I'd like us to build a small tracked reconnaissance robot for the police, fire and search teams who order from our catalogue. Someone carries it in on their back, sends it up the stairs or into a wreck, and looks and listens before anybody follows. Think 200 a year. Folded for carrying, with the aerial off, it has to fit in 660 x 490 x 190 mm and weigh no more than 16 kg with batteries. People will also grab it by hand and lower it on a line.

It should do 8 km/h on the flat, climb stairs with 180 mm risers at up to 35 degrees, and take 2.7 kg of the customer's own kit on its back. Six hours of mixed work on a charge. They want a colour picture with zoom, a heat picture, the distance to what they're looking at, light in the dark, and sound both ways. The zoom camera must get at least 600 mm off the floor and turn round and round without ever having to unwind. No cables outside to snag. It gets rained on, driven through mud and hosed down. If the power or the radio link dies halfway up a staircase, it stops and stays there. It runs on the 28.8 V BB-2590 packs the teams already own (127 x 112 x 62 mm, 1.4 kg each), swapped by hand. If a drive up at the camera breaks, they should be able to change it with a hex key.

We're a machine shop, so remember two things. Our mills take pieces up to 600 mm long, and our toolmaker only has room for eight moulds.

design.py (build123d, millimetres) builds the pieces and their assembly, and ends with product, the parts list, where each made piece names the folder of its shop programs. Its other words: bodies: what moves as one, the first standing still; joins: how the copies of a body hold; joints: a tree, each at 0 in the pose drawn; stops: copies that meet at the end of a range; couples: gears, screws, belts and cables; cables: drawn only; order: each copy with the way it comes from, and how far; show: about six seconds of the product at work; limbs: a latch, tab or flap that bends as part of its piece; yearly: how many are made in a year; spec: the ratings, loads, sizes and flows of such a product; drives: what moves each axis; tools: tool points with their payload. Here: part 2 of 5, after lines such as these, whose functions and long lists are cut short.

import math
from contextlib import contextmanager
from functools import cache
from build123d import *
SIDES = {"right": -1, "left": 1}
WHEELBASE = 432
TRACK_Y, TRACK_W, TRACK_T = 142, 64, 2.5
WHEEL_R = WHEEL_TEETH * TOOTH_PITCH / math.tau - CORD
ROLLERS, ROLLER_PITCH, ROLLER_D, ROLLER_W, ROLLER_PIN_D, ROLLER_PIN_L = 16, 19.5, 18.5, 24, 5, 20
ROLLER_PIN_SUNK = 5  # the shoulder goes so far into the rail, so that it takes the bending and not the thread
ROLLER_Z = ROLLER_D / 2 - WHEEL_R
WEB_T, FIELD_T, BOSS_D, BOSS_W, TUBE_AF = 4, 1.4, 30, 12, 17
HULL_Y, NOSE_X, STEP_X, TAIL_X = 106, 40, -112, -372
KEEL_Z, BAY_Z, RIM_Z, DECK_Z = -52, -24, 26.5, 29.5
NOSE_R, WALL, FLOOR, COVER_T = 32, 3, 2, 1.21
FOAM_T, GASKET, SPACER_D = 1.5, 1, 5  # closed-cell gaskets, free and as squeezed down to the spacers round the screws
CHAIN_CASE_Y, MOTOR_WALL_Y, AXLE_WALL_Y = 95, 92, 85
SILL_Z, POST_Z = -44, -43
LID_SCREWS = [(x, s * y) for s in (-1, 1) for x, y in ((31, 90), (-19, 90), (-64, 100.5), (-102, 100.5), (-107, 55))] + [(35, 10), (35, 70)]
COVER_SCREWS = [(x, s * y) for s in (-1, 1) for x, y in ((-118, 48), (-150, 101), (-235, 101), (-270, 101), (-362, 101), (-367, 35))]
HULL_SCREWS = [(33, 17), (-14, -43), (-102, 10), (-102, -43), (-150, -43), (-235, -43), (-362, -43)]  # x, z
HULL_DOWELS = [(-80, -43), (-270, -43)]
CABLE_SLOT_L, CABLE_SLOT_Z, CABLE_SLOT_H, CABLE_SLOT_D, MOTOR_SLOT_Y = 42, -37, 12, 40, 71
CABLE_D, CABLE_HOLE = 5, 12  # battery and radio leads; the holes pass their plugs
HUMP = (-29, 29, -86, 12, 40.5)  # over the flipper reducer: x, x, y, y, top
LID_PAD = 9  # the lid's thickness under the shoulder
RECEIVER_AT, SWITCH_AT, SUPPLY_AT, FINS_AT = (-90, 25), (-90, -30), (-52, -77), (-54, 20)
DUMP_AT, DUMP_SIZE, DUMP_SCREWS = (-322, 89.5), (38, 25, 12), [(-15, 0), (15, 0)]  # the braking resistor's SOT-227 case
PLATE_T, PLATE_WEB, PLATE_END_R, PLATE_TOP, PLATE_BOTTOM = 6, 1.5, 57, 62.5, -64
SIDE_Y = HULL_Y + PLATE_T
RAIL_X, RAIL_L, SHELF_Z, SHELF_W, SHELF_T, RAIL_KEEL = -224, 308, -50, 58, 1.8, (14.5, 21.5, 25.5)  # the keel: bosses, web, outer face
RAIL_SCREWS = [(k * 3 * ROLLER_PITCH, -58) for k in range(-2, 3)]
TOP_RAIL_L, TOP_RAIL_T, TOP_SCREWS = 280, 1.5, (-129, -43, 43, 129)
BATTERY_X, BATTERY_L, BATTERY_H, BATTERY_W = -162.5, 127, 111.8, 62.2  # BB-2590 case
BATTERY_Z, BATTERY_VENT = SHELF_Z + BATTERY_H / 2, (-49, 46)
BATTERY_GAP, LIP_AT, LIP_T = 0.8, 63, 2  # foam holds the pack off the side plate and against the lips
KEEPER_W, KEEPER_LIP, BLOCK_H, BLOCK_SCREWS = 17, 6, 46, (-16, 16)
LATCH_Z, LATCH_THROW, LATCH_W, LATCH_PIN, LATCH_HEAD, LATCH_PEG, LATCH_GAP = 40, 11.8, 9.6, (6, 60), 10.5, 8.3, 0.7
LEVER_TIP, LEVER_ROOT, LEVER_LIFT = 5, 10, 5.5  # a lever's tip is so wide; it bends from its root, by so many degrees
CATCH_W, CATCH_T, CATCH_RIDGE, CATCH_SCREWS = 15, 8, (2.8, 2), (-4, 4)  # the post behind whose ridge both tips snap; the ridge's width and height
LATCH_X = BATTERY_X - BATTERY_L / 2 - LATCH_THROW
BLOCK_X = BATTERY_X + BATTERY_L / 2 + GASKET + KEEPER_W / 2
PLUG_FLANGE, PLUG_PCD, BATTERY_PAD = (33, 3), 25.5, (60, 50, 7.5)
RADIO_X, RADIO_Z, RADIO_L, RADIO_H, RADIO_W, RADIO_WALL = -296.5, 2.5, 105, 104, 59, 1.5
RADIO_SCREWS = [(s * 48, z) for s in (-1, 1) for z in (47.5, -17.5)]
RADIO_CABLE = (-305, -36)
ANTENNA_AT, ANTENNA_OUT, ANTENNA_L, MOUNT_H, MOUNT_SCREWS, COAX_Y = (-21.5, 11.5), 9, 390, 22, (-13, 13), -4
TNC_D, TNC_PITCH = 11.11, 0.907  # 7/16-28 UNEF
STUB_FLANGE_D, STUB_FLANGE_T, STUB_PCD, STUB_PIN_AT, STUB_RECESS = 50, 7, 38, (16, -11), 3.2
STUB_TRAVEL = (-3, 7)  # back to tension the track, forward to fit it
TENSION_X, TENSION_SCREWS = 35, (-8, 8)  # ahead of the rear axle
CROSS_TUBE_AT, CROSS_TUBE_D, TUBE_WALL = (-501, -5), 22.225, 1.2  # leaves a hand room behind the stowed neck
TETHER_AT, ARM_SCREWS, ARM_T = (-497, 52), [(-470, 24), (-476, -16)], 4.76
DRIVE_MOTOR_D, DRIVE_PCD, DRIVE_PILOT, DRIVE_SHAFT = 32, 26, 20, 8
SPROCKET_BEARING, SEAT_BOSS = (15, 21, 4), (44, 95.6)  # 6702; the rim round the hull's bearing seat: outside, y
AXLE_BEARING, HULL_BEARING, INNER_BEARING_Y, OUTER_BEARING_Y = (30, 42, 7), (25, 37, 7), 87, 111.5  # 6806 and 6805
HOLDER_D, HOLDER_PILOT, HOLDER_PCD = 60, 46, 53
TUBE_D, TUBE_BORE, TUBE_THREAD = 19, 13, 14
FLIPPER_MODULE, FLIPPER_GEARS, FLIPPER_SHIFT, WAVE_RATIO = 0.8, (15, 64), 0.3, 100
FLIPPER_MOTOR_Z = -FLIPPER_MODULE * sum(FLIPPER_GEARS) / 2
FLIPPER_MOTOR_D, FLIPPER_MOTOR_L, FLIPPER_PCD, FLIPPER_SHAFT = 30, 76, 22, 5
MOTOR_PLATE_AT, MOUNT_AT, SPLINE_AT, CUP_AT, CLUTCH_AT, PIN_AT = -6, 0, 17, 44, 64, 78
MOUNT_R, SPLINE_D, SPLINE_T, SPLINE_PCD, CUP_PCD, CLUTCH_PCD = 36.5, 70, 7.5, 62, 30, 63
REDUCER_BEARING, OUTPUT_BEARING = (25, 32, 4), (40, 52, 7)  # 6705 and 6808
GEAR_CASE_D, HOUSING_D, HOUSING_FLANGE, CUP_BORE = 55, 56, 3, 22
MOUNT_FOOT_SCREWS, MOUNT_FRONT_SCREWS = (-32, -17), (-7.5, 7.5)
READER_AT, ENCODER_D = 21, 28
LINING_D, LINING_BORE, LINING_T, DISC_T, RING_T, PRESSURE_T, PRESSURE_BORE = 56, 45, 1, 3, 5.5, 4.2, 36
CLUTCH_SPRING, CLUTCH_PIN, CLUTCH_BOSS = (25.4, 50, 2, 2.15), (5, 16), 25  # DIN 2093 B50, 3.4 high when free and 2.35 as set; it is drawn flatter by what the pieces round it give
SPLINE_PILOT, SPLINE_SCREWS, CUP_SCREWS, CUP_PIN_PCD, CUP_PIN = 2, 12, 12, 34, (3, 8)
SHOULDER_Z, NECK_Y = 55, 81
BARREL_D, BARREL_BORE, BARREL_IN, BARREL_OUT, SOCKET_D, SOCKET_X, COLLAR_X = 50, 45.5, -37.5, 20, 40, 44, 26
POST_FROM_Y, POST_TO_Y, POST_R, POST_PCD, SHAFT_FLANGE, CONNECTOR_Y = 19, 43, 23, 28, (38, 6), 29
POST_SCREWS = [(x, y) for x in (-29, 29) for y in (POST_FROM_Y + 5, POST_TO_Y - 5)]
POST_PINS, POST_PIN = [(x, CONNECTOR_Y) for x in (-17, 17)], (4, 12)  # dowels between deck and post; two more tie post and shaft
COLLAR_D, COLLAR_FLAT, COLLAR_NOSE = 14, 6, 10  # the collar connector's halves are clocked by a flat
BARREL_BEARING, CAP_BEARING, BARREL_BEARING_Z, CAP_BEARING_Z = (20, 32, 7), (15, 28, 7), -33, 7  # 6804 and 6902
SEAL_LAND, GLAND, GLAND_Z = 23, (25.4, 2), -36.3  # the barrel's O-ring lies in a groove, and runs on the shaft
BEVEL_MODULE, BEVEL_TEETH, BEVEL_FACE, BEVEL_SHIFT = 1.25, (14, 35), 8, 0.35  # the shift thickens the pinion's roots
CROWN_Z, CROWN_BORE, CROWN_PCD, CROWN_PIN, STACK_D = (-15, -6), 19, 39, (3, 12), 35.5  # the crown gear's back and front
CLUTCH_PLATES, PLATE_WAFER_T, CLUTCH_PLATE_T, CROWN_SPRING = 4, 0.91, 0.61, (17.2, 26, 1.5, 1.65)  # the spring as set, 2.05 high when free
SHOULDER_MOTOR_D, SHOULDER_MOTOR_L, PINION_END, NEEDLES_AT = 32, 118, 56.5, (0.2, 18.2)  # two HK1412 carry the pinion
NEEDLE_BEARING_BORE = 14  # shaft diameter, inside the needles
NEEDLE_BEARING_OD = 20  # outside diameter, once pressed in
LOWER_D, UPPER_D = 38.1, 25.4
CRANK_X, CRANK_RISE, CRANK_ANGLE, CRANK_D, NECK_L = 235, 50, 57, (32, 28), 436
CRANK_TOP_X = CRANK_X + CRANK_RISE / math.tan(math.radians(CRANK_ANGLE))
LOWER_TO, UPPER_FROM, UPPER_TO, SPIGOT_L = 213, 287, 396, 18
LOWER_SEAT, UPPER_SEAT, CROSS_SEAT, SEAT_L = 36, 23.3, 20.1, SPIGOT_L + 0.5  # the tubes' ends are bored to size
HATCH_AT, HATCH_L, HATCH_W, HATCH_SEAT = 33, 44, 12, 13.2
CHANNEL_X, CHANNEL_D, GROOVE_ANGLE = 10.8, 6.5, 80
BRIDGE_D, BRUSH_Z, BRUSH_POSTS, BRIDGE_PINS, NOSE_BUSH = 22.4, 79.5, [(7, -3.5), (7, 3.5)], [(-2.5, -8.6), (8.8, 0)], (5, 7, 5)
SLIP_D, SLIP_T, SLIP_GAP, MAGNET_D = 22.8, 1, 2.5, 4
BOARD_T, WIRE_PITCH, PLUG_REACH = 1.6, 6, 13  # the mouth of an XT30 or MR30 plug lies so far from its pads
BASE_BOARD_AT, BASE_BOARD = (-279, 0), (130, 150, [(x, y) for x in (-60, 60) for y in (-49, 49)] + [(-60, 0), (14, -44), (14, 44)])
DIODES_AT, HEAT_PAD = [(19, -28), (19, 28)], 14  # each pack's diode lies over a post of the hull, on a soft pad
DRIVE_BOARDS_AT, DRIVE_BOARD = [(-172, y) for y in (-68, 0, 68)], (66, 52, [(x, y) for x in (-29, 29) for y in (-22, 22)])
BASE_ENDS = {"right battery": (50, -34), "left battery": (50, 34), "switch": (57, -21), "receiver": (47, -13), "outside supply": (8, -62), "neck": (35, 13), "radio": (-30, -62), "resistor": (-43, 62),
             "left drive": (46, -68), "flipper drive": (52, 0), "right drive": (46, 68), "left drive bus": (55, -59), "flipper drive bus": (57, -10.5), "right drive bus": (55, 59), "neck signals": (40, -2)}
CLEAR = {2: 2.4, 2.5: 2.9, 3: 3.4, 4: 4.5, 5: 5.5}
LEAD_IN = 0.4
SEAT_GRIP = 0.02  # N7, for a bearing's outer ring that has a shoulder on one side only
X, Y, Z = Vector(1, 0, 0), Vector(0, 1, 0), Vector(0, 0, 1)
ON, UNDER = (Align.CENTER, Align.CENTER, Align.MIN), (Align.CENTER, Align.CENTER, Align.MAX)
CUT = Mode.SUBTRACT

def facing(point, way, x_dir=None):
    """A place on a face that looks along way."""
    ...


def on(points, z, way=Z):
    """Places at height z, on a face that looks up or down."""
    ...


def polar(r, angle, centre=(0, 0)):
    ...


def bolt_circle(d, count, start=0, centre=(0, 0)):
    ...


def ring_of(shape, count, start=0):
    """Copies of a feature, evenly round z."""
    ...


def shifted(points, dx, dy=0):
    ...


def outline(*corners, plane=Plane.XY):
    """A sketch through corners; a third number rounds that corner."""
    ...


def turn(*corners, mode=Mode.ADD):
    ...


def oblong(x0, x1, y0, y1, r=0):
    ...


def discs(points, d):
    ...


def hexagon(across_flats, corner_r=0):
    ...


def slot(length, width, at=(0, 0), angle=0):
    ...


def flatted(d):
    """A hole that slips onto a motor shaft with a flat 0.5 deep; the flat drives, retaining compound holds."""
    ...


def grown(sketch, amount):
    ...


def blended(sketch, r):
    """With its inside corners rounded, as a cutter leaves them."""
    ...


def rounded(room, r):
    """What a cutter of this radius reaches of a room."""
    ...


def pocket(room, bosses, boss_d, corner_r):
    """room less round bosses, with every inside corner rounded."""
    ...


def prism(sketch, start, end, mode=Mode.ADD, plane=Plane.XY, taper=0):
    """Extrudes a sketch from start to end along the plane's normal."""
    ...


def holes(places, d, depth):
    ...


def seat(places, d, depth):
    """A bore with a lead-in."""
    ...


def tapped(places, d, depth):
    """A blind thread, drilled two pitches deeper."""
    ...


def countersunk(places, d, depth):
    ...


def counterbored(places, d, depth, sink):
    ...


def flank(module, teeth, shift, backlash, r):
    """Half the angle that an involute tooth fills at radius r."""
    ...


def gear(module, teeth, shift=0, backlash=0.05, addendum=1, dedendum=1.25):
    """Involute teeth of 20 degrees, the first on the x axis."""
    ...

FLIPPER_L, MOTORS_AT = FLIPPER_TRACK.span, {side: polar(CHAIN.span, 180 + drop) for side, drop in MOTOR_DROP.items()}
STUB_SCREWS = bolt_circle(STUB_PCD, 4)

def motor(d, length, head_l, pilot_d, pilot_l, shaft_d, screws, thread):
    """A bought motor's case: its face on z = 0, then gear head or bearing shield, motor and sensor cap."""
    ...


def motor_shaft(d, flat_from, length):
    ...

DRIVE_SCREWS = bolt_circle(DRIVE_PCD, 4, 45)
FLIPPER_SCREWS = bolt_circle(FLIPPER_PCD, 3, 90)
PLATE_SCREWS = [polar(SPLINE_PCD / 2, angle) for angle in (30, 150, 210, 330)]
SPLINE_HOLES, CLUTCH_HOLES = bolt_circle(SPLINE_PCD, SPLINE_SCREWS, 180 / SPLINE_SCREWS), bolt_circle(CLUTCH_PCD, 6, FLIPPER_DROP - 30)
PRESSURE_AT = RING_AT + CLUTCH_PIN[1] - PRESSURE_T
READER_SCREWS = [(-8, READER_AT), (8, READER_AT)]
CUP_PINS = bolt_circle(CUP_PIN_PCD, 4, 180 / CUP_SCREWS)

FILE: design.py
@cache
def make_motor_plate():
    with BuildPart() as plate:
        thick, motor_at = MOUNT_AT - MOTOR_PLATE_AT, (0, FLIPPER_MOTOR_Z)
        prism(outline((-31, 20, 4), (-12, 29, 6), (12, 29, 6), (31, 20, 4), (31, -20, 4), (13, SILL_Z + 0.5, 6), (-13, SILL_Z + 0.5, 6), (-31, -20, 4)), 0, thick)
        prism(discs([(0, 0)], GEAR_CASE_D - 0.04) - discs([(0, 0)], GEAR_CASE_D - 4) - oblong(-9, 9, SILL_Z, 0), thick, thick + 1)  # centres it in the mount
        seat(on([(0, 0)], thick), REDUCER_BEARING[1] - SEAT_GRIP, REDUCER_BEARING[2])
        holes(on([(0, 0)], thick), 30, thick)
        seat(on([motor_at], 0, -Z), 14, thick)
        countersunk(on(shifted(FLIPPER_SCREWS, *motor_at), thick), 3, thick)
        holes(on(PLATE_SCREWS, thick), CLEAR[3], thick)
        holes(on(READER_SCREWS, thick), 3, thick)
    return plate.part


@cache
def make_wave_gear():
    """The spur stage's wheel, in one with the hollow shaft of the wave generator."""
    with BuildPart() as wheel:
        journal, end = REDUCER_BEARING[0], SPLINE_AT + SPLINE_T - 0.5 - MOUNT_AT
        turn((21, -4, 0.3), (journal, -4, 0.3), (journal, 0), (27.5, 0), (27.5, 8), (journal, 8), (journal, end, 0.3), (21, end, 0.3))
        prism(gear(FLIPPER_MODULE, FLIPPER_GEARS[1], -FLIPPER_SHIFT) - discs([(0, 0)], 24), 1.5, 6.5)
        holes(on(bolt_circle(37.5, 10), 6.5), 7.5, 5)
    return wheel.part


@cache
def make_flipper_pinion():
    with BuildPart() as pinion:
        prism(gear(FLIPPER_MODULE, FLIPPER_GEARS[0], FLIPPER_SHIFT) - flatted(FLIPPER_SHAFT), 0, 6)
    return pinion.part


@cache
def make_flipper_motor():
    return motor(FLIPPER_MOTOR_D, FLIPPER_MOTOR_L, 52, 13.96, 2, FLIPPER_SHAFT, FLIPPER_SCREWS, 3)


@cache
def make_flipper_motor_shaft():
    return motor_shaft(FLIPPER_SHAFT, 7, 13)


@cache
def make_circular_spline():
    with BuildPart() as spline:
        turn((52, 0), (SPLINE_D, 0, 0.3), (SPLINE_D, SPLINE_T, 0.3), (52, SPLINE_T))
        holes(on(SPLINE_HOLES, SPLINE_T), 3.5, SPLINE_T)
    return spline.part


@cache
def make_flexspline():
    with BuildPart() as cup:
        end = CUP_AT - SPLINE_AT
        turn((50.7, 0.2), (51.8, 0.2), (51.8, end - 1.4, 0.6), (40, end - 1.4), (40, end), (CUP_BORE, end), (CUP_BORE, end - 3), (40, end - 3), (40, end - 2), (50.7, end - 2))
        holes(on(bolt_circle(CUP_PCD, CUP_SCREWS), end), CLEAR[3], 3)
        holes(on(CUP_PINS, end), CUP_PIN[0] + 0.02, 3)
    return cup.part


@cache
def make_wave_generator():
    with BuildPart() as plug:
        turn((REDUCER_BEARING[0] - 0.02, 0.5), (50.6, 0.5, 0.3), (50.6, SPLINE_T - 0.5, 0.3), (REDUCER_BEARING[0] - 0.02, SPLINE_T - 0.5))
    return plug.part


@cache
def make_reducer_housing():
    """Centred on the circular spline; its bearing holds the flexspline true, whatever the torque tube does."""
    with BuildPart() as housing:
        start, flange, bore = SPLINE_PILOT + 1, SPLINE_T + HOUSING_FLANGE, OUTPUT_BEARING[1] - SEAT_GRIP
        first = CUP_AT + 0.5 - SPLINE_AT
        second = first + OUTPUT_BEARING[2]
        turn((SPLINE_D + 0.02, start, 0.3), (2 * MOUNT_R, start), (2 * MOUNT_R, flange, 0.3), (HOUSING_D, flange), (HOUSING_D, second + 1.2, 0.3), (bore - 2.5, second + 1.2), (bore - 2.5, second),
             (bore, second), (bore, first), (53, first - 0.5), (53, SPLINE_T), (SPLINE_D + 0.02, SPLINE_T))
        holes(on(SPLINE_HOLES, flange), CLEAR[3], HOUSING_FLANGE)
    return housing.part


@cache
def make_clutch_disc():
    """Carries the flexspline on a spigot, four spring pins and twelve screws. The dry linings clamp its rim with 4760 N: it slips at 72 N m."""
    with BuildPart() as disc:
        journal, bore, shoulder, end = OUTPUT_BEARING[0], TUBE_D + 1, 0.5 + OUTPUT_BEARING[2], CLUTCH_AT - LINING_T - CUP_AT
        turn((bore, -2.5), (CUP_BORE - 0.02, -2.5, 0.3), (CUP_BORE - 0.02, 0), (journal, 0, LEAD_IN), (journal, shoulder), (43, shoulder), (43, end - DISC_T), (LINING_D, end - DISC_T), (LINING_D, end),
             (36, end), (36, 9), (bore, 9))
        holes(on(bolt_circle(CUP_PCD, CUP_SCREWS), 9), 3, 9)
        holes(on(CUP_PINS, 0, -Z), CUP_PIN[0] + 0.02, CUP_PIN[1] - 3)
    return disc.part


def eared():
    """Six ears for the clutch's screws; a key reaches the reducer's screws between them."""
    return blended(discs([(0, 0)], LINING_D + 1) + discs(CLUTCH_HOLES, 10), 3.3)


@cache
def make_clutch_hub():
    with BuildPart() as hub:
        flange, end = PRESSURE_AT - CLUTCH_SPRING[3] - CLUTCH_AT, PIN_AT + 4.5 - CLUTCH_AT
        prism(eared() - discs([(0, 0)], CLUTCH_BOSS), 0, flange)
        turn((TUBE_D + 0.03, 0, LEAD_IN), (CLUTCH_BOSS, 0), (CLUTCH_BOSS, end, 0.3), (TUBE_D + 0.03, end, LEAD_IN))
        holes(on(CLUTCH_HOLES, flange), CLUTCH_PIN[0] + 0.1, flange)
        holes([facing((0, 20, PIN_AT - CLUTCH_AT), Y)], 5, 40)
    return hub.part


def coiled_pin(bore, d, length):
    with BuildPart() as coil:  # springs out against its holes; its coils are drawn as one wall
        turn((bore, 0), (d + 0.06, 0, 0.4), (d + 0.06, length, 0.4), (bore, length))
    return coil.part


@cache
def make_drive_pin():
    return coiled_pin(2.4, 5, 24)


@cache
def make_flexspline_pin():
    """Yields to the holes as they lie, so that the spigot alone centres the flexspline."""
    return coiled_pin(1.4, *CUP_PIN)


@cache
def make_clutch_ring():
    with BuildPart() as ring:
        prism(eared() - discs([(0, 0)], LINING_BORE), 0, RING_T)
        holes(on(CLUTCH_HOLES, RING_T), 4, RING_T)
    return ring.part


@cache
def make_pressure_plate():
    """Wide, so that it dishes little. Drawn down to the screws' shoulders, it presses the spring by 1.05, so that 0.1 of wear costs a twentieth of the torque."""
    with BuildPart() as plate:
        prism(eared() - discs([(0, 0)], PRESSURE_BORE), 0, PRESSURE_T)
        holes(on(CLUTCH_HOLES, PRESSURE_T), CLUTCH_PIN[0] + 0.1, PRESSURE_T)
    return plate.part


@cache
def make_clutch_lining():
    return washer(LINING_BORE, LINING_D, LINING_T)


@cache
def make_encoder_reader():
    with BuildPart() as reader:
        prism(oblong(-12, 12, -6.5, 5, 2), -8, 0)
        holes(on(shifted(READER_SCREWS, 0, -READER_AT), 0), CLEAR[3], 8)
    return reader.part


# ---------------------------------------------------------------- chassis

def sides(points, y):
    """Places (x, z) on both side faces."""
    return [facing((x, s * y, z), Y * s, X) for s in (-1, 1) for x, z in points]


def board_holes(at, board):
    return shifted(board[2], *at)


BOARD_POSTS = board_holes(BASE_BOARD_AT, BASE_BOARD) + [hole for at in DRIVE_BOARDS_AT for hole in board_holes(at, DRIVE_BOARD)]
HEAT_POSTS, DUMP_HOLES = shifted(DIODES_AT, *BASE_BOARD_AT), shifted(DUMP_SCREWS, *DUMP_AT)
SLOT_X = STEP_X + 5 - CABLE_SLOT_D / 2  # a disc cutter's middle, as it breaks through the step
NOSE_STEPS = ((36, -27), (34.5, -31.5), (32.5, -35.5), (30, -39), (27.5, -41.5), (24, SILL_Z))  # front, bottom


@cache
def nose_room(front=NOSE_X - WALL):
    rear = STEP_X + WALL
    corners = [(rear, MOTOR_WALL_Y), (-35, MOTOR_WALL_Y), (-25, AXLE_WALL_Y), (front, AXLE_WALL_Y)]
    room = outline(*[(x, -y) for x, y in corners], *corners[::-1])
    return pocket(room, [(x, y) for x, y in LID_SCREWS if abs(y) < AXLE_WALL_Y], 8, 8.5)


@cache
def bay_room():
    room = oblong(TAIL_X + WALL, STEP_X - WALL, WALL - HULL_Y, HULL_Y - WALL)
    return pocket(room, COVER_SCREWS, 9, 8.5)


@cache
def make_hull():
    """One billet: a deep nose for the drives and a shallow tray for the boards, under the bay where the head stows."""
    with BuildPart() as hull:
        floor = KEEL_Z + FLOOR
        prism(outline((TAIL_X, KEEL_Z), (NOSE_X, KEEL_Z, NOSE_R), (NOSE_X, RIM_Z), (STEP_X, RIM_Z), (STEP_X, BAY_Z), (TAIL_X, BAY_Z)), -HULL_Y, HULL_Y, plane=Plane.XZ)
        prism(nose_room(), RIM_Z, -22, CUT)
        for front, bottom in NOSE_STEPS:  # the room steps down inside the rounded nose
            prism(nose_room(front), RIM_Z, bottom, CUT)
        sill = oblong(-MOUNT_R - 2, NOSE_X, -SPLINE_AT - 1, -MOUNT_AT - 0.5)  # carries the reducer
        for front, bottom in ((18, -47), (10, floor)):
            prism(rounded(nose_room(front) - sill, 8.4), SILL_Z, bottom, CUT)
        tray = pocket(bay_room(), [(x, y) for x, y in COVER_SCREWS if abs(y) > CHAIN_CASE_Y], 13, 8.4)  # low down, the bosses take the side plates' screws too
        prism(bay_room(), BAY_Z, POST_Z + 4.5, CUT)
        prism(tray, BAY_Z, POST_Z, CUT)
        pad = oblong(DUMP_AT[0] - 20, DUMP_AT[0] + 20, DUMP_AT[1] - 12, HULL_Y)  # leads the braking resistor's heat into floor and wall
        prism(rounded(rounded(tray - pad, 8.3) - discs(BOARD_POSTS, 7), 3.4), POST_Z, floor, CUT)
        prism(discs(HEAT_POSTS, HEAT_PAD), floor, POST_Z - GASKET)
        ways = slot(2 * CABLE_SLOT_L, CABLE_SLOT_D, (SLOT_X, 0), 90) + discs([(SLOT_X, s * MOTOR_SLOT_Y) for s in (-1, 1)], CABLE_SLOT_D)
        prism(ways, CABLE_SLOT_Z - CABLE_SLOT_H / 2, CABLE_SLOT_Z + CABLE_SLOT_H / 2, CUT)
        case = outline((STEP_X + WALL, floor + 1), (NOSE_X - WALL, floor + 1, NOSE_R - WALL), (NOSE_X - WALL, RIM_Z - 2.5), (STEP_X + WALL, RIM_Z - 2.5))
        bosses = [p for p in HULL_SCREWS + HULL_DOWELS if p[0] > STEP_X] + [(x, RIM_Z - 5) for x, y in LID_SCREWS if y > CHAIN_CASE_Y]
        chain_case = pocket(case, bosses, 11, 3.5)
        relief = rounded((chain_case & oblong(-23, NOSE_X, KEEL_Z, 16)) - discs([(0, 0)], SEAT_BOSS[0]), 3.4)
        for side in (-1, 1):
            prism(chain_case, side * HULL_Y, side * CHAIN_CASE_Y, CUT, Plane.XZ)
            prism(relief, side * CHAIN_CASE_Y, side * (AXLE_WALL_Y + 2.5), CUT, Plane.XZ)
            prism(blended(discs([(0, 0)], SEAT_BOSS[0] - 3) + oblong(-20, 20, RIM_Z - 2.5, RIM_Z - 1), 3.5), side * CHAIN_CASE_Y, side * SEAT_BOSS[1], plane=Plane.XZ)
        seat(sides([(0, 0)], SEAT_BOSS[1]), HULL_BEARING[1] - SEAT_GRIP, SEAT_BOSS[1] - INNER_BEARING_Y)
        holes(sides([(0, 0)], CHAIN_CASE_Y), 34, CHAIN_CASE_Y - AXLE_WALL_Y)
        for side, (x, z) in MOTORS_AT.items():
            wall = facing((x, SIDES[side] * CHAIN_CASE_Y, z), Y * SIDES[side], X)
            holes([wall], DRIVE_PILOT, WALL)
            countersunk([wall * place for place in on(DRIVE_SCREWS, 0)], 3, WALL)
        holes(sides([(BLOCK_X, BATTERY_Z)], CHAIN_CASE_Y), CABLE_HOLE, WALL)
        holes(sides([RADIO_CABLE], HULL_Y)[:1], CABLE_HOLE, WALL)
        tapped(sides(HULL_SCREWS, HULL_Y), 4, 7.5)
        holes(sides(HULL_DOWELS, HULL_Y), 4, 7)
        tapped(on(LID_SCREWS, RIM_Z) + on(COVER_SCREWS, BAY_Z), 3, 7)
        tapped(on(BOARD_POSTS, POST_Z), 3, 5.5)
        tapped(on(DUMP_HOLES, POST_Z), 4, 6)
        countersunk(on([(x, -(MOUNT_AT + SPLINE_AT) / 2) for x in MOUNT_FOOT_SCREWS], KEEL_Z, -Z), 4, SILL_Z - KEEL_Z)
        holes([facing((NOSE_X, 5 - SPLINE_AT, z), X) for z in MOUNT_FRONT_SCREWS], CLEAR[4], WALL)
    return hull.part


def collar_outline():
    """The collar connector's body, with its flat toward x."""
    return rounded(discs([(0, 0)], COLLAR_D) - oblong(COLLAR_FLAT, COLLAR_D, -COLLAR_D, COLLAR_D), 2.1)


@cache
def make_nose_lid():
    with BuildPart() as lid:
        under, (x0, x1, y0, y1, top) = RIM_Z + GASKET, HUMP
        with BuildPart(mode=Mode.PRIVATE) as hump:
            prism(oblong(x0, x1, y0, y1, 10), under, top)
            fillet(faces().sort_by(Axis.Z)[-1].edges(), 8)
        prism(oblong(STEP_X, NOSE_X, -HULL_Y + 0.2, HULL_Y - 0.2, 2), under, DECK_Z)
        add(hump.part)
        prism(oblong(x0 + 3, x1 - 3, y0 + 3, y1 - 3, 7), under, top - 5.5, CUT)
        prism(oblong(x0 + 6.5, x1 - 6.5, y0 + 6.5, y1 - 6.5, 7), under, top - 2, CUT)
        pad = oblong(-34, 34, POST_FROM_Y - 2, POST_TO_Y, 5) + oblong(-46, 26, POST_FROM_Y - 2, AXLE_WALL_Y - 3, 5)
        prism(blended(pad, 6.5) - oblong(-34, 14, POST_TO_Y + 4, AXLE_WALL_Y - 11, 6.5), DECK_Z - LID_PAD, under)  # leads the shoulder's moment to the rim
        prism(discs([RECEIVER_AT, SWITCH_AT, SUPPLY_AT], 20), under - 3, under)
        for k in range(-2, 3):  # cooling ribs over the track motors
            prism(slot(30, 2, (FINS_AT[0], FINS_AT[1] + 6.5 * k)), DECK_Z, DECK_Z + 3)
        holes(on(LID_SCREWS, DECK_Z), CLEAR[3], DECK_Z - under)
        tapped(on(POST_SCREWS, DECK_Z), 4, 6.1)
        holes(on(POST_PINS, DECK_Z), POST_PIN[0] - 0.02, POST_PIN[1] / 2)
        prism(collar_outline().moved(Pos(0, CONNECTOR_Y)), DECK_Z - LID_PAD, DECK_Z, CUT)
        holes(on([RECEIVER_AT, SWITCH_AT, SUPPLY_AT], DECK_Z), 12, 6)
    return lid.part


def gasket(outside, room, screws):
    """Runs on inside each screw, which passes through a spacer."""
    with BuildPart() as part:
        prism(outside - room + (discs(screws, SPACER_D + 4) & outside) - discs(screws, SPACER_D), 0, FOAM_T)
    return part.part


@cache
def make_lid_gasket():
    return gasket(oblong(STEP_X, NOSE_X, -HULL_Y + 0.2, HULL_Y - 0.2, 2), nose_room(), LID_SCREWS)


def cover_outline():
    return oblong(TAIL_X, STEP_X - 0.3, -HULL_Y + 0.2, HULL_Y - 0.2, 2)


@cache
def make_bay_cover():
    with BuildPart() as cover:
        prism(cover_outline() - discs(COVER_SCREWS, CLEAR[3]), 0, COVER_T)
    return cover.part


@cache
def make_cover_gasket():
    return gasket(cover_outline(), bay_room(), COVER_SCREWS)


LATCHES_AT = [(LATCH_X, BATTERY_Z + s * LATCH_Z) for s in (1, -1)]
CATCH_HOLES = [(CATCH_T / 2 - CATCH_RIDGE[0] - LEVER_TIP / 2 - 0.2, y) for y in CATCH_SCREWS]


def idler_slots(points, width):
    """Slots over the stub axle's travel; points count from the rear axle."""
    back, ahead = STUB_TRAVEL
    return Sketch() + [slot(ahead - back + width, width, at) for at in shifted(points, (back + ahead) / 2 - WHEELBASE)]


def side_plate(side):
    """x forward, y up, z outward from the face that lies on the hull."""
    with BuildPart() as plate:
        radio, motor_at = side == "right", MOTORS_AT[side]
        waist = [(-30, 44), (-75, PLATE_TOP, 20), (75 - WHEELBASE, PLATE_TOP, 20), (30 - WHEELBASE, 44)]
        belly = [(30 - WHEELBASE, -44), (56 - WHEELBASE, PLATE_BOTTOM, 10), (-56, PLATE_BOTTOM, 10), (-30, -44)]
        blank = slot(WHEELBASE + 2 * PLATE_END_R, 2 * PLATE_END_R, (-WHEELBASE / 2, 0)) + outline(*waist, *belly)
        prism(blank, 0, PLATE_T)
        tension, rail = [(TENSION_X - WHEELBASE, STUB_PIN_AT[1] + z) for z in TENSION_SCREWS], shifted(RAIL_SCREWS, RAIL_X)
        m4, cables = [(BLOCK_X, BATTERY_Z + z) for z in BLOCK_SCREWS] + ARM_SCREWS, [(BLOCK_X, BATTERY_Z)] + [RADIO_CABLE] * radio
        pads = discs([(0, 0)], HOLDER_D + 7) + idler_slots([(0, 0)], STUB_FLANGE_D + 7) + discs([motor_at, *LATCHES_AT], 32) + discs(cables, CABLE_HOLE + 13)
        catch = shifted(CATCH_HOLES, LATCH_X, BATTERY_Z)
        pads += discs(HULL_SCREWS + HULL_DOWELS + tension + m4 + rail + catch + [(RAIL_X + x, 56) for x in TOP_SCREWS], 18.5)
        ribs = [oblong(x - 4.5, x + 4.5, -70, 70) for x in (0, BLOCK_X, LATCH_X, -WHEELBASE)] + [oblong(-500, TENSION_X - WHEELBASE, -4.5, 4.5), oblong(BLOCK_X, 0, -4.5, 4.5)]
        if radio:  # a land for its gasket, and a rib down from its cable
            ribs += [grown(radio_outline(), 3.5).moved(Pos(RADIO_X, RADIO_Z)) - oblong(RADIO_X - RADIO_L / 2 + 12.5, RADIO_X + RADIO_L / 2 - 12.5, RADIO_Z - RADIO_H / 2 + 7, RADIO_Z + RADIO_H / 2 - 7),
                     oblong(RADIO_CABLE[0] - 4.5, RADIO_CABLE[0] + 4.5, -70, RADIO_CABLE[1])]
        cells = [grown(cell, 3.5) for cell in (grown(blank, -6.5) - pads - ribs).faces() if cell.area > 60]  # pockets between pads and ribs
        prism(Sketch() + cells, PLATE_T, PLATE_WEB, CUT)
        seat(on([(0, 0)], PLATE_T), HOLDER_PILOT, PLATE_T)
        seat(on([motor_at], 0, -Z), SPROCKET_BEARING[1] - SEAT_GRIP, SPROCKET_BEARING[2])
        holes(on([motor_at], 0, -Z), 18.5, SPROCKET_BEARING[2] + 0.4)
        prism(idler_slots(STUB_SCREWS, CLEAR[4]) + idler_slots([STUB_PIN_AT], 5.2), 0, PLATE_T, CUT)
        prism(idler_slots(STUB_SCREWS, 9.5), 0, STUB_RECESS, CUT)  # sinks the clamp screws out of the stowed neck's way
        for at, quarter in zip(LATCHES_AT, (-90, 90)):  # the ends of these grooves stop the latches
            with BuildSketch(Plane.XY.offset(PLATE_T)):
                SlotArc(Edge.make_three_point_arc(*[polar(LATCH_PEG, k * quarter, at) for k in (0, 0.5, 1)]), 3.3)
            extrude(amount=-2.5, mode=CUT)
        countersunk(on(HULL_SCREWS, PLATE_T), 4, PLATE_T)
        countersunk(on(catch + shifted(RADIO_SCREWS, RADIO_X, RADIO_Z) * radio, 0, -Z), 3, PLATE_T)
        for points, d in ((bolt_circle(HOLDER_PCD, 6) + tension, 3), (m4, 4), (LATCHES_AT, 5), (HULL_DOWELS, 4.03), (rail, CLEAR[4]), (cables, CABLE_HOLE)):
            holes(on(points, PLATE_T), d, PLATE_T)
        tapped([facing((RAIL_X + x, PLATE_TOP, PLATE_T / 2), Y) for x in TOP_SCREWS], 3, 7.5)
    return plate.part


@cache
def make_right_side_plate():
    return side_plate("right")


@cache
def make_left_side_plate():
    with BuildPart() as plate:
        add(mirror(side_plate("left"), Plane.XY, mode=Mode.PRIVATE))
    return plate.part


ROLLERS_AT = [((k - (ROLLERS - 1) / 2) * ROLLER_PITCH, ROLLER_Z) for k in range(ROLLERS)]


@cache
def make_roller_rail():
    """A shelf for battery and radio, with a keel for the bogie rollers."""
    with BuildPart() as rail:
        under, (inner, web, outer) = SHELF_Z - SHELF_T, RAIL_KEEL
        corners = [(SHELF_Z, 0), (SHELF_Z, SHELF_W), (under, SHELF_W), (under, outer), (-66.3, outer), (-66.3, inner), (PLATE_BOTTOM, inner), (PLATE_BOTTOM, 0)]
        prism(outline(*corners), -RAIL_L / 2, RAIL_L / 2, plane=Plane.YZ)
        ribs = [-RAIL_L / 2 - 1.5, *[x for x, _ in RAIL_SCREWS], RAIL_L / 2 + 1.5]
        for start, end in zip(ribs, ribs[1:]):
            prism(oblong(start + 3.5, end - 3.5, 2, inner, 3.5), -under, 70, CUT, Plane.XZ)
            prism(oblong(max(start + 6, 11 - RAIL_L / 2), min(end - 6, RAIL_L / 2 - 11), outer + 6, SHELF_W - 7, 8.5), -SHELF_Z, -under, CUT, Plane.XZ)  # drains the shelf
        for x, _ in ROLLERS_AT[:-1]:  # bays between the rollers' bosses; at a rib they open from outside
            at_rib = x + ROLLER_PITCH / 2 in ribs
            prism(oblong(x + 4, x + ROLLER_PITCH - 4, *((web - 2, outer + 5) if at_rib else (6, web)), 3.5), -under, 70, CUT, Plane.XZ)
        for s in (-1, 1):  # the ends step down, so that the idler can slide forward
            prism(oblong(s * (RAIL_L / 2 - 5), s * RAIL_L, SHELF_Z - 6, 0), 0, SHELF_W, CUT)
        tapped(on(RAIL_SCREWS, 0, -Z), 4, 11)
        holes(on(ROLLERS_AT, outer), 4, outer - inner)
        holes(on(ROLLERS_AT, outer), ROLLER_PIN_D, ROLLER_PIN_SUNK)
    return rail.part


@cache
def make_top_rail():
    """Roofs the battery; its rib carries the track's upper run."""
    with BuildPart() as rail:
        top, rib = PLATE_TOP + TOP_RAIL_T, TRACK_Y - SIDE_Y
        corners = [(PLATE_TOP, -PLATE_T), (top, -PLATE_T), (top, rib - 1.5), (WHEEL_R, rib - 1.5), (WHEEL_R, rib + 1.5), (PLATE_TOP, rib + 1.5)]
        prism(outline(*corners), -TOP_RAIL_L / 2, TOP_RAIL_L / 2, plane=Plane.YZ)
        holes([facing((x, top, -PLATE_T / 2), Y) for x in TOP_SCREWS], CLEAR[3], TOP_RAIL_T)
    return rail.part


@cache
def make_battery():
    with BuildPart() as battery:
        prism(oblong(-BATTERY_L / 2, BATTERY_L / 2, -BATTERY_H / 2, BATTERY_H / 2), 0, BATTERY_W)
        fillet(edges(), 3)
        holes([facing((BATTERY_L / 2, 0, BATTERY_W / 2), X)], 16.2, 6)
        holes(on([BATTERY_VENT], BATTERY_W), 9, 1.5)
    return battery.part


PLUG_SCREWS, PLUG_Z = bolt_circle(PLUG_PCD, 2, 45), BATTERY_GAP + BATTERY_W / 2


@cache
def make_battery_plug():
    with BuildPart() as plug:  # BB-2590 six-pin plug
        flange, thick = PLUG_FLANGE
        turn((0, -6), (18, -6), (18, -thick), (flange, -thick), (flange, 0), (16, 0), (16, 6.4, 0.5), (0, 6.4))
        countersunk(on(PLUG_SCREWS, 0), 3, thick)
    return plug.part

@cache
def make_contact_block():
    with BuildPart() as block:
        half, top = KEEPER_W / 2, LIP_AT + LIP_T
        prism(oblong(-half, half, -BLOCK_H / 2, BLOCK_H / 2, 2), 0, top)
        lip = [(0, 21), (-half, 21), (-half, 17, 8), (-half - KEEPER_LIP, 8, 3)]
        prism(outline(*lip, *[(x, -y, *r) for x, y, *r in lip[::-1]]), LIP_AT, top)
        counterbored(on([(0, y) for y in BLOCK_SCREWS], top), 4, top, top - 15)
        mouth, (flange, thick) = [facing((-half, 0, PLUG_Z), -X, Y)], PLUG_FLANGE
        holes(mouth, flange + 0.2, thick)
        holes(mouth, 18.2, 6.2)
        tapped([mouth[0] * place for place in on(PLUG_SCREWS, -thick)], 3, 8)
        holes(mouth, 14, KEEPER_W - 2.5)
        holes(on([(0, 0)], 0, -Z), CABLE_HOLE, PLUG_Z)
    return block.part


@cache
def make_plug_gasket():
    return washer(16.5, PLUG_FLANGE[0], FOAM_T)


@cache
def make_battery_pad():
    with BuildPart() as pad:
        length, height, thick = BATTERY_PAD
        prism(oblong(-length / 2, length / 2, -height / 2, height / 2, 3), 0, thick)
    return pad.part


@cache
def make_battery_latch():
    """A quarter-turn cam on a shoulder screw, z from the side plate. Its lobe pushes the pack onto the plug, and its lip holds the pack in.

    The lever lies below the pack's face and is a spring: it stays behind the catch's ridge until a finger lifts it, with about 10 N.
    """
    with BuildPart() as latch:
        (pin_d, head), half, lobe, top = LATCH_PIN, LATCH_W / 2, 4.3, LIP_AT + LIP_T
        nose, tip = (LATCH_THROW - lobe, lobe - half), LEVER_TIP / 2
        cam = discs([(0, 0)], LATCH_W) + discs([nose], 2 * lobe) + outline((0, half), (0, -half), (nose[0], -half), (nose[0], 2 * lobe - half))
        lever = outline((0, -half), polar(lobe, -90, nose), polar(lobe, 20, nose), (tip + 1.5, 19, 20), (tip, LATCH_Z - 0.5, 1), (-tip, LATCH_Z - 0.5, 1), (-tip, half), (0, half))
        prism(cam, LATCH_GAP, top)
        prism(lever, head + 0.3, LIP_AT)
        prism(outline((0, -half), (LATCH_THROW + KEEPER_LIP, -half, 3), (LATCH_THROW + KEEPER_LIP, LEVER_ROOT - 1, 3), (0, LEVER_ROOT - 1)), LIP_AT, top)
        prism(discs([(LATCH_PEG, 0)], 3), -2, LATCH_GAP)
        holes(on([(0, 0)], top), pin_d + 0.2, top)
        prism(outline((LATCH_HEAD / 2, LATCH_HEAD / 2, LATCH_HEAD / 2), (-12, LATCH_HEAD / 2), (-12, -12), (LATCH_HEAD / 2, -12)), head, top, CUT)
    return latch.part


@cache
def make_mirrored_battery_latch():
    with BuildPart() as latch:
        add(mirror(make_battery_latch(), Plane.XZ, mode=Mode.PRIVATE))
    return latch.part


@cache
def make_latch_catch():
    """Stands between the two latches. The ridge is square toward the shut levers, and has a ramp that they ride up as they close."""
    with BuildPart() as catch:
        (width, height), top, face = CATCH_RIDGE, LATCH_PIN[1], -LEVER_TIP / 2 - 0.2
        back, front, waist = face - width, face - width + CATCH_T, face + 0.7
        corners = [(back, 0), (front, 0), (front, 12), (waist, 12), (waist, top - 3), (front, top - 3), (front, top), (face, top), (face, top + height), (face - 0.3, top + height), (back, top + 0.2)]
        prism(outline(*corners), -CATCH_W / 2, CATCH_W / 2, plane=Plane.XZ)
        tapped(on(CATCH_HOLES, 0, -Z), 3, 7.5)
    return catch.part


@cache
def radio_room():
    return pocket(oblong(RADIO_WALL - RADIO_L / 2, RADIO_L / 2 - RADIO_WALL, RADIO_WALL - RADIO_H / 2, RADIO_H / 2 - RADIO_WALL), RADIO_SCREWS, 7.5, 6.5)


def radio_outline():
    return oblong(-RADIO_L / 2, RADIO_L / 2, -RADIO_H / 2, RADIO_H / 2, 3)


MOUNT_HOLES = [(ANTENNA_AT[0] + x, ANTENNA_AT[1]) for x in MOUNT_SCREWS]


@cache
def make_radio_box():
    with BuildPart() as box:
        prism(radio_outline(), 0, RADIO_W)
        prism(radio_room(), 0, RADIO_W - RADIO_WALL, CUT)
        tapped(on(RADIO_SCREWS, 0, -Z), 3, 7)
        holes(on(MOUNT_HOLES, RADIO_W), CLEAR[4], RADIO_WALL)
        holes(on(shifted([ANTENNA_AT], 0, COAX_Y), RADIO_W), 6, RADIO_WALL)
    return box.part


@cache
def make_radio_gasket():
    return gasket(radio_outline(), radio_room(), RADIO_SCREWS)


@cache
def make_radio():
    with BuildPart() as radio:
        prism(oblong(-40, 30, -24, 40, 3), -16, 0)
        holes(on(MOUNT_HOLES, 0), 4, 10)
    return radio.part


@cache
def make_antenna_mount():
    with BuildPart() as mount:
        post = oblong(-7, 7, -MOUNT_H / 2, MOUNT_H / 2, 2)
        prism(blended(oblong(-18, 18, -6, 6, 5) + post, 2.5), 0, 4)
        prism(post, 0, ANTENNA_OUT + 6.5)
        holes(on([(x, 0) for x in MOUNT_SCREWS], 4), CLEAR[4], 4)
        top = [facing((0, MOUNT_H / 2, ANTENNA_OUT), Y)]
        holes(top, 8, 9)
        holes(top, 7, 18)
        with Locations(top[0] * Pos(0, 0, -18)):
            Cone(0, 3.5, 2.1, align=UNDER, mode=CUT)  # the drill's point
        holes(on([(0, COAX_Y)], 0, -Z), 6, ANTENNA_OUT)
        holes(on([(0, COAX_Y)], 0, -Z), 11, 1.2)  # for an O-ring
    return mount.part


@cache
def make_antenna_jack():
    with BuildPart() as jack:  # TNC, with its own seal under the flange and the coaxial lead crimped on
        turn((0, -7), (8, -7, 0.5), (8, 0), (TNC_D, 0), (TNC_D, 10, 0.5), (0, 10))
        prism(hexagon(12), 0, 2)
    return jack.part


@cache
def make_antenna():
    with BuildPart() as whip:
        turn((0, 10), (TNC_D, 10), (TNC_D, 2.5), (14, 2.5, 0.5), (14, 15, 1), (11, 15), (11, 60), (9.5, 110), (7, 150), (6, ANTENNA_L - 12), (7.5, ANTENNA_L - 12), (7.5, ANTENNA_L, 1.5), (0, ANTENNA_L))
    return whip.part


def tube(d, seat_d, length):
    with BuildPart() as part:
        bore = d - 2 * TUBE_WALL
        turn((seat_d, 0), (d, 0), (d, length), (seat_d, length), (seat_d, length - SEAT_L), (bore, length - SEAT_L), (bore, SEAT_L), (seat_d, SEAT_L))
    return part.part


@cache
def make_cross_tube():
    """Ties the side plates together at the rear, and is the carrying handle."""
    return tube(CROSS_TUBE_D, CROSS_SEAT, 2 * (HULL_Y - ARM_T) - 4)


@cache
def make_tube_plug():
    with BuildPart() as plug:
        spigot = CROSS_SEAT - 0.1
        turn((5, -14), (spigot, -14, LEAD_IN), (spigot, -2), (CROSS_TUBE_D, -2), (CROSS_TUBE_D, 0, 0.3), (5, 0, 0.3))
    return plug.part


def arm(corners, bolts):
    with BuildPart() as part:
        prism(outline(*corners) - discs(ARM_SCREWS, CLEAR[4]) - discs(bolts, CLEAR[5]), 0, ARM_T)
    return part.part


@cache
def make_tether_arm():
    return arm([(-505, 64, 7), (-486, 58, 7), (-461, 28, 6), (-470, -25, 6), (-512, -15, 9), (-512, 6, 9), (-488, 24, 12), (-507, 44, 7)], [TETHER_AT, CROSS_TUBE_AT])


@cache
def make_handle_arm():
    return arm([(-461, 38, 6), (-470, -25, 6), (-512, -15, 9), (-512, 4, 9)], [CROSS_TUBE_AT])


@cache
def make_tether_post():
    """Takes the line on which the robot is lowered."""
    with BuildPart() as post:
        turn((0, 0), (13, 0), (13, 16), (19, 19), (19, 30, 2), (0, 30))
        tapped(on([(0, 0)], 0, -Z), 5, 11)
    return post.part


@cache
def make_satellite_receiver():
    with BuildPart() as puck:
        turn((0, -6), (12, -6, 0.5), (12, 0), (30, 0), (30, 9, 3), (0, 9))
    return puck.part


@cache
def make_main_switch():
    with BuildPart() as switch:
        turn((0, -18), (10, -18), (10, -8), (12, -8), (12, 0), (17, 0), (17, 2, 0.5), (11, 2), (11, 5, 1), (0, 5))
    return switch.part


@cache
def make_supply_socket():
    """Takes a spare pack's lead, to drive the flippers clear of dead packs; drawn with its cap on."""
    with BuildPart() as socket:
        turn((0, -18), (10, -18), (10, -8), (12, -8), (12, 0), (17, 0), (17, 2, 0.5), (15, 2), (15, 9, 1), (0, 9))
    return socket.part


def board(length, width, screws):
    with BuildPart() as part:
        prism(oblong(-length / 2, length / 2, -width / 2, width / 2, 3) - discs(screws, 3.2), 0, BOARD_T)
    return part.part


@cache
def make_base_board():
    with BuildPart() as part:
        add(board(*BASE_BOARD))
        holes(on([(x, y + s * WIRE_PITCH / 2) for name, (x, y) in BASE_ENDS.items() for s in (-1, 1) if name.endswith(("drive", "resistor"))], BOARD_T), 2, BOARD_T)
    return part.part


@cache
def make_braking_resistor():
    with BuildPart() as case:
        length, width, height = DUMP_SIZE
        prism(oblong(-length / 2, length / 2, -width / 2, width / 2, 4), 0, 2)
        prism(oblong(-10, 10, -width / 2, width / 2, 1), 2, height)
        holes(on(DUMP_SCREWS, 2), 4.2, 2)
    return case.part


@cache
def make_drive_board():
    return board(*DRIVE_BOARD)


# ---------------------------------------------------------------- shoulder

SHAFT_SCREWS, SHAFT_PINS = bolt_circle(POST_PCD, 4, 45), bolt_circle(POST_PCD, 2)
SHAFT_Z = POST_TO_Y - SHAFT_FLANGE[1] - NECK_Y  # the shaft's flange, from the neck's plane
BRUSH_FLOOR, COLLAR_L = BARREL_OUT, SOCKET_X - COLLAR_X + SPIGOT_L  # the seat of the brush board in the cap, from the neck's plane
DISC_Z, SHAFT_END = BRUSH_FLOOR - SLIP_GAP - 2 * SLIP_T, CAP_BEARING_Z + CAP_BEARING[2]
CAP_BRUSHES = facing((0, 0, BRUSH_FLOOR), -Z, X) * Rot(0, 0, -GROOVE_ANGLE)  # turned so that its lead leaves toward the neck
CROWN_PINS = bolt_circle(CROWN_PCD, 6)
STACK_Z = CROWN_Z[0] - (CLUTCH_PLATES + 1) * PLATE_WAFER_T - CLUTCH_PLATES * CLUTCH_PLATE_T
BACKING_Z, SPRINGS_Z = BARREL_BEARING_Z + BARREL_BEARING[2], CROWN_Z[1] + PLATE_WAFER_T
BARREL_SCREWS = [(COLLAR_X + 5.5, way) for way in (Y, -Y, -Z)]
CAP_SCREWS = [Vector(*polar(1, angle)) for angle in (90, 180, 270)]


@cache
def make_shoulder_post():
    """Bolted to the deck over the collar connector. Its axis is z, which counts from the barrel's side; y is up."""
    with BuildPart() as post:
        width, foot = POST_TO_Y - POST_FROM_Y, DECK_Z - SHOULDER_Z
        prism(discs([(0, 0)], 2 * POST_R) + oblong(-POST_R, POST_R, foot, 0), 0, width)
        prism(oblong(-34, 34, foot, foot + 5), 0, width)
        seat(on([(0, 0)], 0, -Z), *SHAFT_FLANGE)
        counterbored(on(SHAFT_SCREWS, width), 4, width, 8)
        holes(on([(0, 0)], 0, -Z), 14, width - 3)
        sole = [facing((0, foot, POST_TO_Y - CONNECTOR_Y), -Y, X)]
        prism(collar_outline(), 0, -7, CUT, Plane(sole[0]))
        holes(sole, 8, -foot)
        holes([facing((x, foot, POST_TO_Y - y), -Y) for x, y in POST_PINS], POST_PIN[0] + 0.03, POST_PIN[1] / 2 + 0.5)
        holes(on(SHAFT_PINS, SHAFT_FLANGE[1], -Z), POST_PIN[0] - 0.02, POST_PIN[1] / 2)
        holes([facing((x, foot + 5, POST_TO_Y - y), Y) for x, y in POST_SCREWS], CLEAR[4], 5)
    return post.part


@cache
def make_collar_plug():
    with BuildPart() as plug:
        prism(grown(collar_outline(), -0.03), 0, 7)
        turn((0, -4), (COLLAR_NOSE, -4, 0.4), (COLLAR_NOSE, 0), (0, 0))
    return plug.part


@cache
def make_collar_socket():
    with BuildPart() as socket:
        prism(grown(collar_outline(), -0.03), -LID_PAD, 0)
        prism(discs([(0, 0)], 17), -13.4, -LID_PAD)
        seat(on([(0, 0)], 0), COLLAR_NOSE + 0.1, 4.1)
    return socket.part


@cache
def make_shoulder_shaft():
    with BuildPart() as shaft:  # stands still; the cables run through it, and a cone leads the O-ring onto its land
        flange, thick = SHAFT_FLANGE
        first, keyed, plain, second, end = [z - SHAFT_Z for z in (BARREL_BEARING_Z, BACKING_Z, SPRINGS_Z - 0.3, CAP_BEARING_Z, SHAFT_END)]
        turn((12, 0, 0.5), (flange - 0.03, 0, LEAD_IN), (flange - 0.03, thick), (SEAL_LAND, thick), (SEAL_LAND, first - 1), (SEAL_LAND - 1, first), (20, first), (20, keyed - 0.2, 0.3), (CROWN_BORE - 0.04, keyed - 0.2), (CROWN_BORE - 0.04, plain, 0.3),
             (TUBE_AF, plain), (TUBE_AF, second, 0.5), (15, second), (15, end, 0.3), (9, end), (9, plain), (12, plain))
        prism(discs([(0, 0)], 30) - hexagon(TUBE_AF + 0.1), STACK_Z - 1 - SHAFT_Z, plain, CUT)
        holes(on(SHAFT_SCREWS, thick), 4, thick)
        holes(on(SHAFT_PINS, thick), POST_PIN[0] + 0.03, thick)
    return shaft.part


def bevel_gear(teeth, mate, shift):
    """Straight bevel teeth on a disc; the cone's apex is the origin, and the first tooth lies toward x."""
    cone, reach = math.atan2(teeth, mate), BEVEL_MODULE * math.hypot(teeth, mate) / 2
    along, out = Vector(math.sin(cone), 0, -math.cos(cone)), Vector(math.cos(cone), 0, math.sin(cone))
    spur = teeth / math.cos(cone)
    radius, small = BEVEL_MODULE * spur / 2, 1 - BEVEL_FACE / reach
    side = [polar(r, flank(BEVEL_MODULE, spur, shift, 0.12, r)) for r in (radius + (h + shift) * BEVEL_MODULE for h in (-1.4, -0.75, -0.2, 0.35, 0.9))]
    corners = [along * reach + out * (u - radius) + Y * v for u, v in [(u, -v) for u, v in side] + side[::-1]]
    root = along * reach + out * (shift - 1.2) * BEVEL_MODULE
    back = root - out * 2
    with BuildPart() as wheel:
        turn((0, root.Z * small), (2 * root.X * small, root.Z * small), (2 * root.X, root.Z), (2 * back.X, back.Z), (0, back.Z))
        tooth = loft([Face(Wire.make_polygon([p * k for p in corners])) for k in (0.999, small + 0.001)], ruled=True, mode=Mode.PRIVATE)
        with PolarLocations(0, teeth):
            add(tooth)
    return wheel.part


@cache
def make_crown_gear():
    """Floats on the shaft between the clutch's wafers; six pins in its back drive the clutch plates."""
    with BuildPart() as crown:
        back, front = CROWN_Z
        add(bevel_gear(*BEVEL_TEETH[::-1], -BEVEL_SHIFT))
        turn((0, back), (CROWN_PCD + 5, back, 0.3), (CROWN_PCD + 5, back + 3.1), (CROWN_SPRING[1], back + 3.1), (CROWN_SPRING[1], front), (0, front))
        holes(on([(0, 0)], front), CROWN_BORE, front - back)
        holes(on(CROWN_PINS, back, -Z), CROWN_PIN[0] - 0.02, 4)
    return crown.part


@cache
def make_backing_flange():
    with BuildPart() as flange:
        end = STACK_Z - BACKING_Z
        turn((CROWN_BORE, 0, 0.3), (23.5, 0), (23.5, 1), (27, 1), (STACK_D, end - 2), (STACK_D, end), (CROWN_BORE, end, 0.3))
    return flange.part


def keyed_wafer(d):
    with BuildPart() as wafer:  # its hexagon keys it to the shoulder shaft
        prism(discs([(0, 0)], d) - hexagon(TUBE_AF + 0.2, 1), 0, PLATE_WAFER_T)
    return wafer.part


@cache
def make_shoulder_wafer():
    return keyed_wafer(STACK_D)


@cache
def make_front_wafer():
    return keyed_wafer(CROWN_SPRING[1])


@cache
def make_clutch_plate():
    with BuildPart() as plate:
        notches = ring_of(slot(9, 3.2, (CROWN_PCD / 2 + 2.9, 0)), len(CROWN_PINS))
        prism(discs([(0, 0)], CROWN_PCD + 5) - discs([(0, 0)], 22) - notches, 0, CLUTCH_PLATE_T)
    return plate.part


@cache
def make_clutch_nut():
    """Presses ten greased faces through two springs, and is turned until the neck slips at 43 N m: 3800 N at a friction of 0.08, 2000 N at 0.15.

    A drift of 15% either way stays over the drive's peak of 27 N m, and under the 50 that the gear head bears.
    """
    with BuildPart() as nut:
        turn((TUBE_AF, 0), (CROWN_SPRING[1], 0), (CROWN_SPRING[1], 7, 0.5), (TUBE_AF, 7))
        prism(discs([(0, 0)], 30) - hexagon(22), 3, 7, CUT)
    return nut.part


@cache
def make_disc_holder():
    """Centres the slip disc on the shaft's bore, and insulates its back."""
    with BuildPart() as holder:
        floor = DISC_Z - SHAFT_END
        turn((7, -5), (9.04, -5, LEAD_IN), (9.04, 0), (18, 0), (18, 0.4), (24.8, 0.4), (24.8, floor + 0.7), (SLIP_D + 0.05, floor + 0.7), (SLIP_D + 0.05, floor), (7, floor))
    return holder.part


@cache
def make_bevel_pinion():
    """Its ground hub runs in two needle bearings, so the gear head gives only torque."""
    with BuildPart() as pinion:
        add(bevel_gear(*BEVEL_TEETH, BEVEL_SHIFT))
        turn((0, -PINION_END), (NEEDLE_BEARING_BORE, -PINION_END, LEAD_IN), (NEEDLE_BEARING_BORE, -22), (0, -22))
        prism(flatted(DRIVE_SHAFT), -PINION_END, 13 - PINION_END, CUT)
    return pinion.part


@cache
def make_shoulder_barrel():
    """Turns on the shaft, z outboard; the neck leaves along x."""
    with BuildPart() as barrel:
        turn((0, BARREL_IN), (BARREL_D, BARREL_IN), (BARREL_D, BARREL_OUT), (0, BARREL_OUT))
        prism(discs([(0, 0)], SOCKET_D - 0.4), 0, SOCKET_X, plane=Plane.YZ)
        floor = BACKING_Z + 0.5
        seat(on([(0, 0)], BARREL_OUT), BARREL_BORE, BARREL_OUT - floor)
        seat(on([(0, 0)], floor), BARREL_BEARING[1] - SEAT_GRIP, BARREL_BEARING[2] + 0.5)
        holes(on([(0, 0)], BARREL_BEARING_Z), 26, 0.4)  # clears the inner ring
        seat(on([(0, 0)], BARREL_IN, -Z), SEAL_LAND + 0.2, BARREL_BEARING_Z - BARREL_IN)
        prism(discs([(0, 0)], GLAND[0]), GLAND_Z, GLAND_Z + GLAND[1], CUT)
        mouth = [facing((SOCKET_X, 0, 0), X)]
        seat(mouth, LOWER_SEAT, SOCKET_X - COLLAR_X)
        holes(mouth, 32.2, SOCKET_X - 14)
        countersunk([facing(X * x + way * (SOCKET_D / 2 - 0.2), way) for x, way in BARREL_SCREWS], 3, 4)
        countersunk([facing(way * BARREL_D / 2 + Z * (BARREL_OUT - 3.5), way) for way in CAP_SCREWS], 2.5, 4)
    return barrel.part


def cap_points(points):
    """Points of the brush board, in the cap's axes."""
    return [tuple((CAP_BRUSHES * Pos(x, y)).position)[:2] for x, y in points]


@cache
def make_barrel_cap():
    with BuildPart() as cap:  # its boss holds the outer bearing and centres the brush board
        spigot, bore, top, recess = BARREL_BORE - 0.04, CAP_BEARING[1], BARREL_OUT + 3, SLIP_D + 0.05
        turn((0, BRUSH_FLOOR), (recess, BRUSH_FLOOR), (recess, BRUSH_FLOOR - 2.5, 0.3), (25.4, BRUSH_FLOOR - 2.5), (25.4, SHAFT_END), (bore, SHAFT_END), (bore, CAP_BEARING_Z + 1, 0.3), (33, CAP_BEARING_Z + 1),
             (33, BARREL_OUT - 6), (spigot, BARREL_OUT - 6, LEAD_IN), (spigot, BARREL_OUT), (BARREL_D, BARREL_OUT), (BARREL_D, top, 1.5), (0, top))
        prism(pocket(discs([(0, 0)], SLIP_D - 1), cap_points(BRUSH_POSTS + BRIDGE_PINS[:1]), 4.5, 1.7), BRUSH_FLOOR, top - 1.5, CUT)
        prism(slot(16.5, 7, (11.25, 0)), CAP_BEARING_Z, top - 1.5, CUT)  # way for the flat cable
        prism(oblong(12, BARREL_D, -3.5, 3.5), CAP_BEARING_Z, BARREL_OUT - 3, CUT)
        holes(on(cap_points(BRUSH_POSTS), top), 2, top - BRUSH_FLOOR)
        tapped([facing(way * spigot / 2 + Z * (BARREL_OUT - 3.5), way) for way in CAP_SCREWS], 2.5, 6.5)
    return cap.part


@cache
def make_motor_collar():
    """Holds the pinion's bearings and the shoulder motor, and joins the lower tube to the barrel."""
    with BuildPart() as collar:
        outside, bore, floor = LOWER_SEAT - 0.06, NEEDLE_BEARING_OD - 0.03, PINION_END + 1.5 - COLLAR_X
        turn((bore, 0, LEAD_IN), (outside, 0, LEAD_IN), (outside, COLLAR_L, LEAD_IN), (DRIVE_PILOT, COLLAR_L, 0.3), (DRIVE_PILOT, COLLAR_L - 2.2), (9, COLLAR_L - 2.2), (9, floor), (bore, floor))
        holes(on(DRIVE_SCREWS, 0, -Z), CLEAR[3], COLLAR_L)
        prism(oblong(-3.5, 3.5, 14.5, 30), 0, COLLAR_L, CUT)  # way for the flat cable
        tapped([facing(Vector(*polar(outside / 2, angle), BARREL_SCREWS[0][0] - COLLAR_X), polar(1, angle)) for angle in (0, 180, 270)], 3, 5)
    return collar.part


@cache
def make_shoulder_motor():
    return motor(SHOULDER_MOTOR_D, SHOULDER_MOTOR_L, 55, DRIVE_PILOT - 0.04, 2, DRIVE_SHAFT, DRIVE_SCREWS, 3)


@cache
def make_shoulder_motor_shaft():
    return motor_shaft(DRIVE_SHAFT, 5, 17)


# ---------------------------------------------------------------- neck

CRANK_ALONG = Vector(*polar(1, CRANK_ANGLE))
CRANK_BACK = Vector(*polar(1, CRANK_ANGLE + 90))
TUBE_SCREWS = [facing(way * LOWER_D / 2 + Z * (LOWER_TO - SOCKET_X - 7), way) for way in CAP_SCREWS]  # in the lower tube's axes
HATCH = facing(X * CRANK_X + CRANK_ALONG * HATCH_AT + CRANK_BACK * HATCH_SEAT, CRANK_BACK, CRANK_ALONG)


@cache
def make_lower_tube():
    """The elbow unscrews from it, which frees the shoulder's board and motor."""
    with BuildPart() as lower:
        add(tube(LOWER_D, LOWER_SEAT, LOWER_TO - SOCKET_X))
        countersunk(TUBE_SCREWS, 2.5, 3)
    return lower.part


@cache
def make_upper_tube():
    return tube(UPPER_D, UPPER_SEAT, UPPER_TO - UPPER_FROM)


@cache
def crank():
    """The step in the neck, with a mitre at each end; x along the tubes, y the way it steps."""
    with BuildPart() as body:
        mitre, stretch = polar(1, CRANK_ANGLE / 2), 1 / math.cos(math.radians(CRANK_ANGLE / 2))
        stations = [((LOWER_TO, 0), X, LOWER_D, 1), ((CRANK_X, 0), mitre, CRANK_D[0], stretch), ((CRANK_TOP_X, CRANK_RISE), mitre, CRANK_D[1], stretch), ((UPPER_FROM, CRANK_RISE), X, UPPER_D, 1)]
        for at, way, d, long in stations:
            with BuildSketch(Plane(at, z_dir=way, x_dir=Z.cross(Vector(way)))):
                Ellipse(d / 2 * long, d / 2)
        loft(ruled=True)
    return body.part
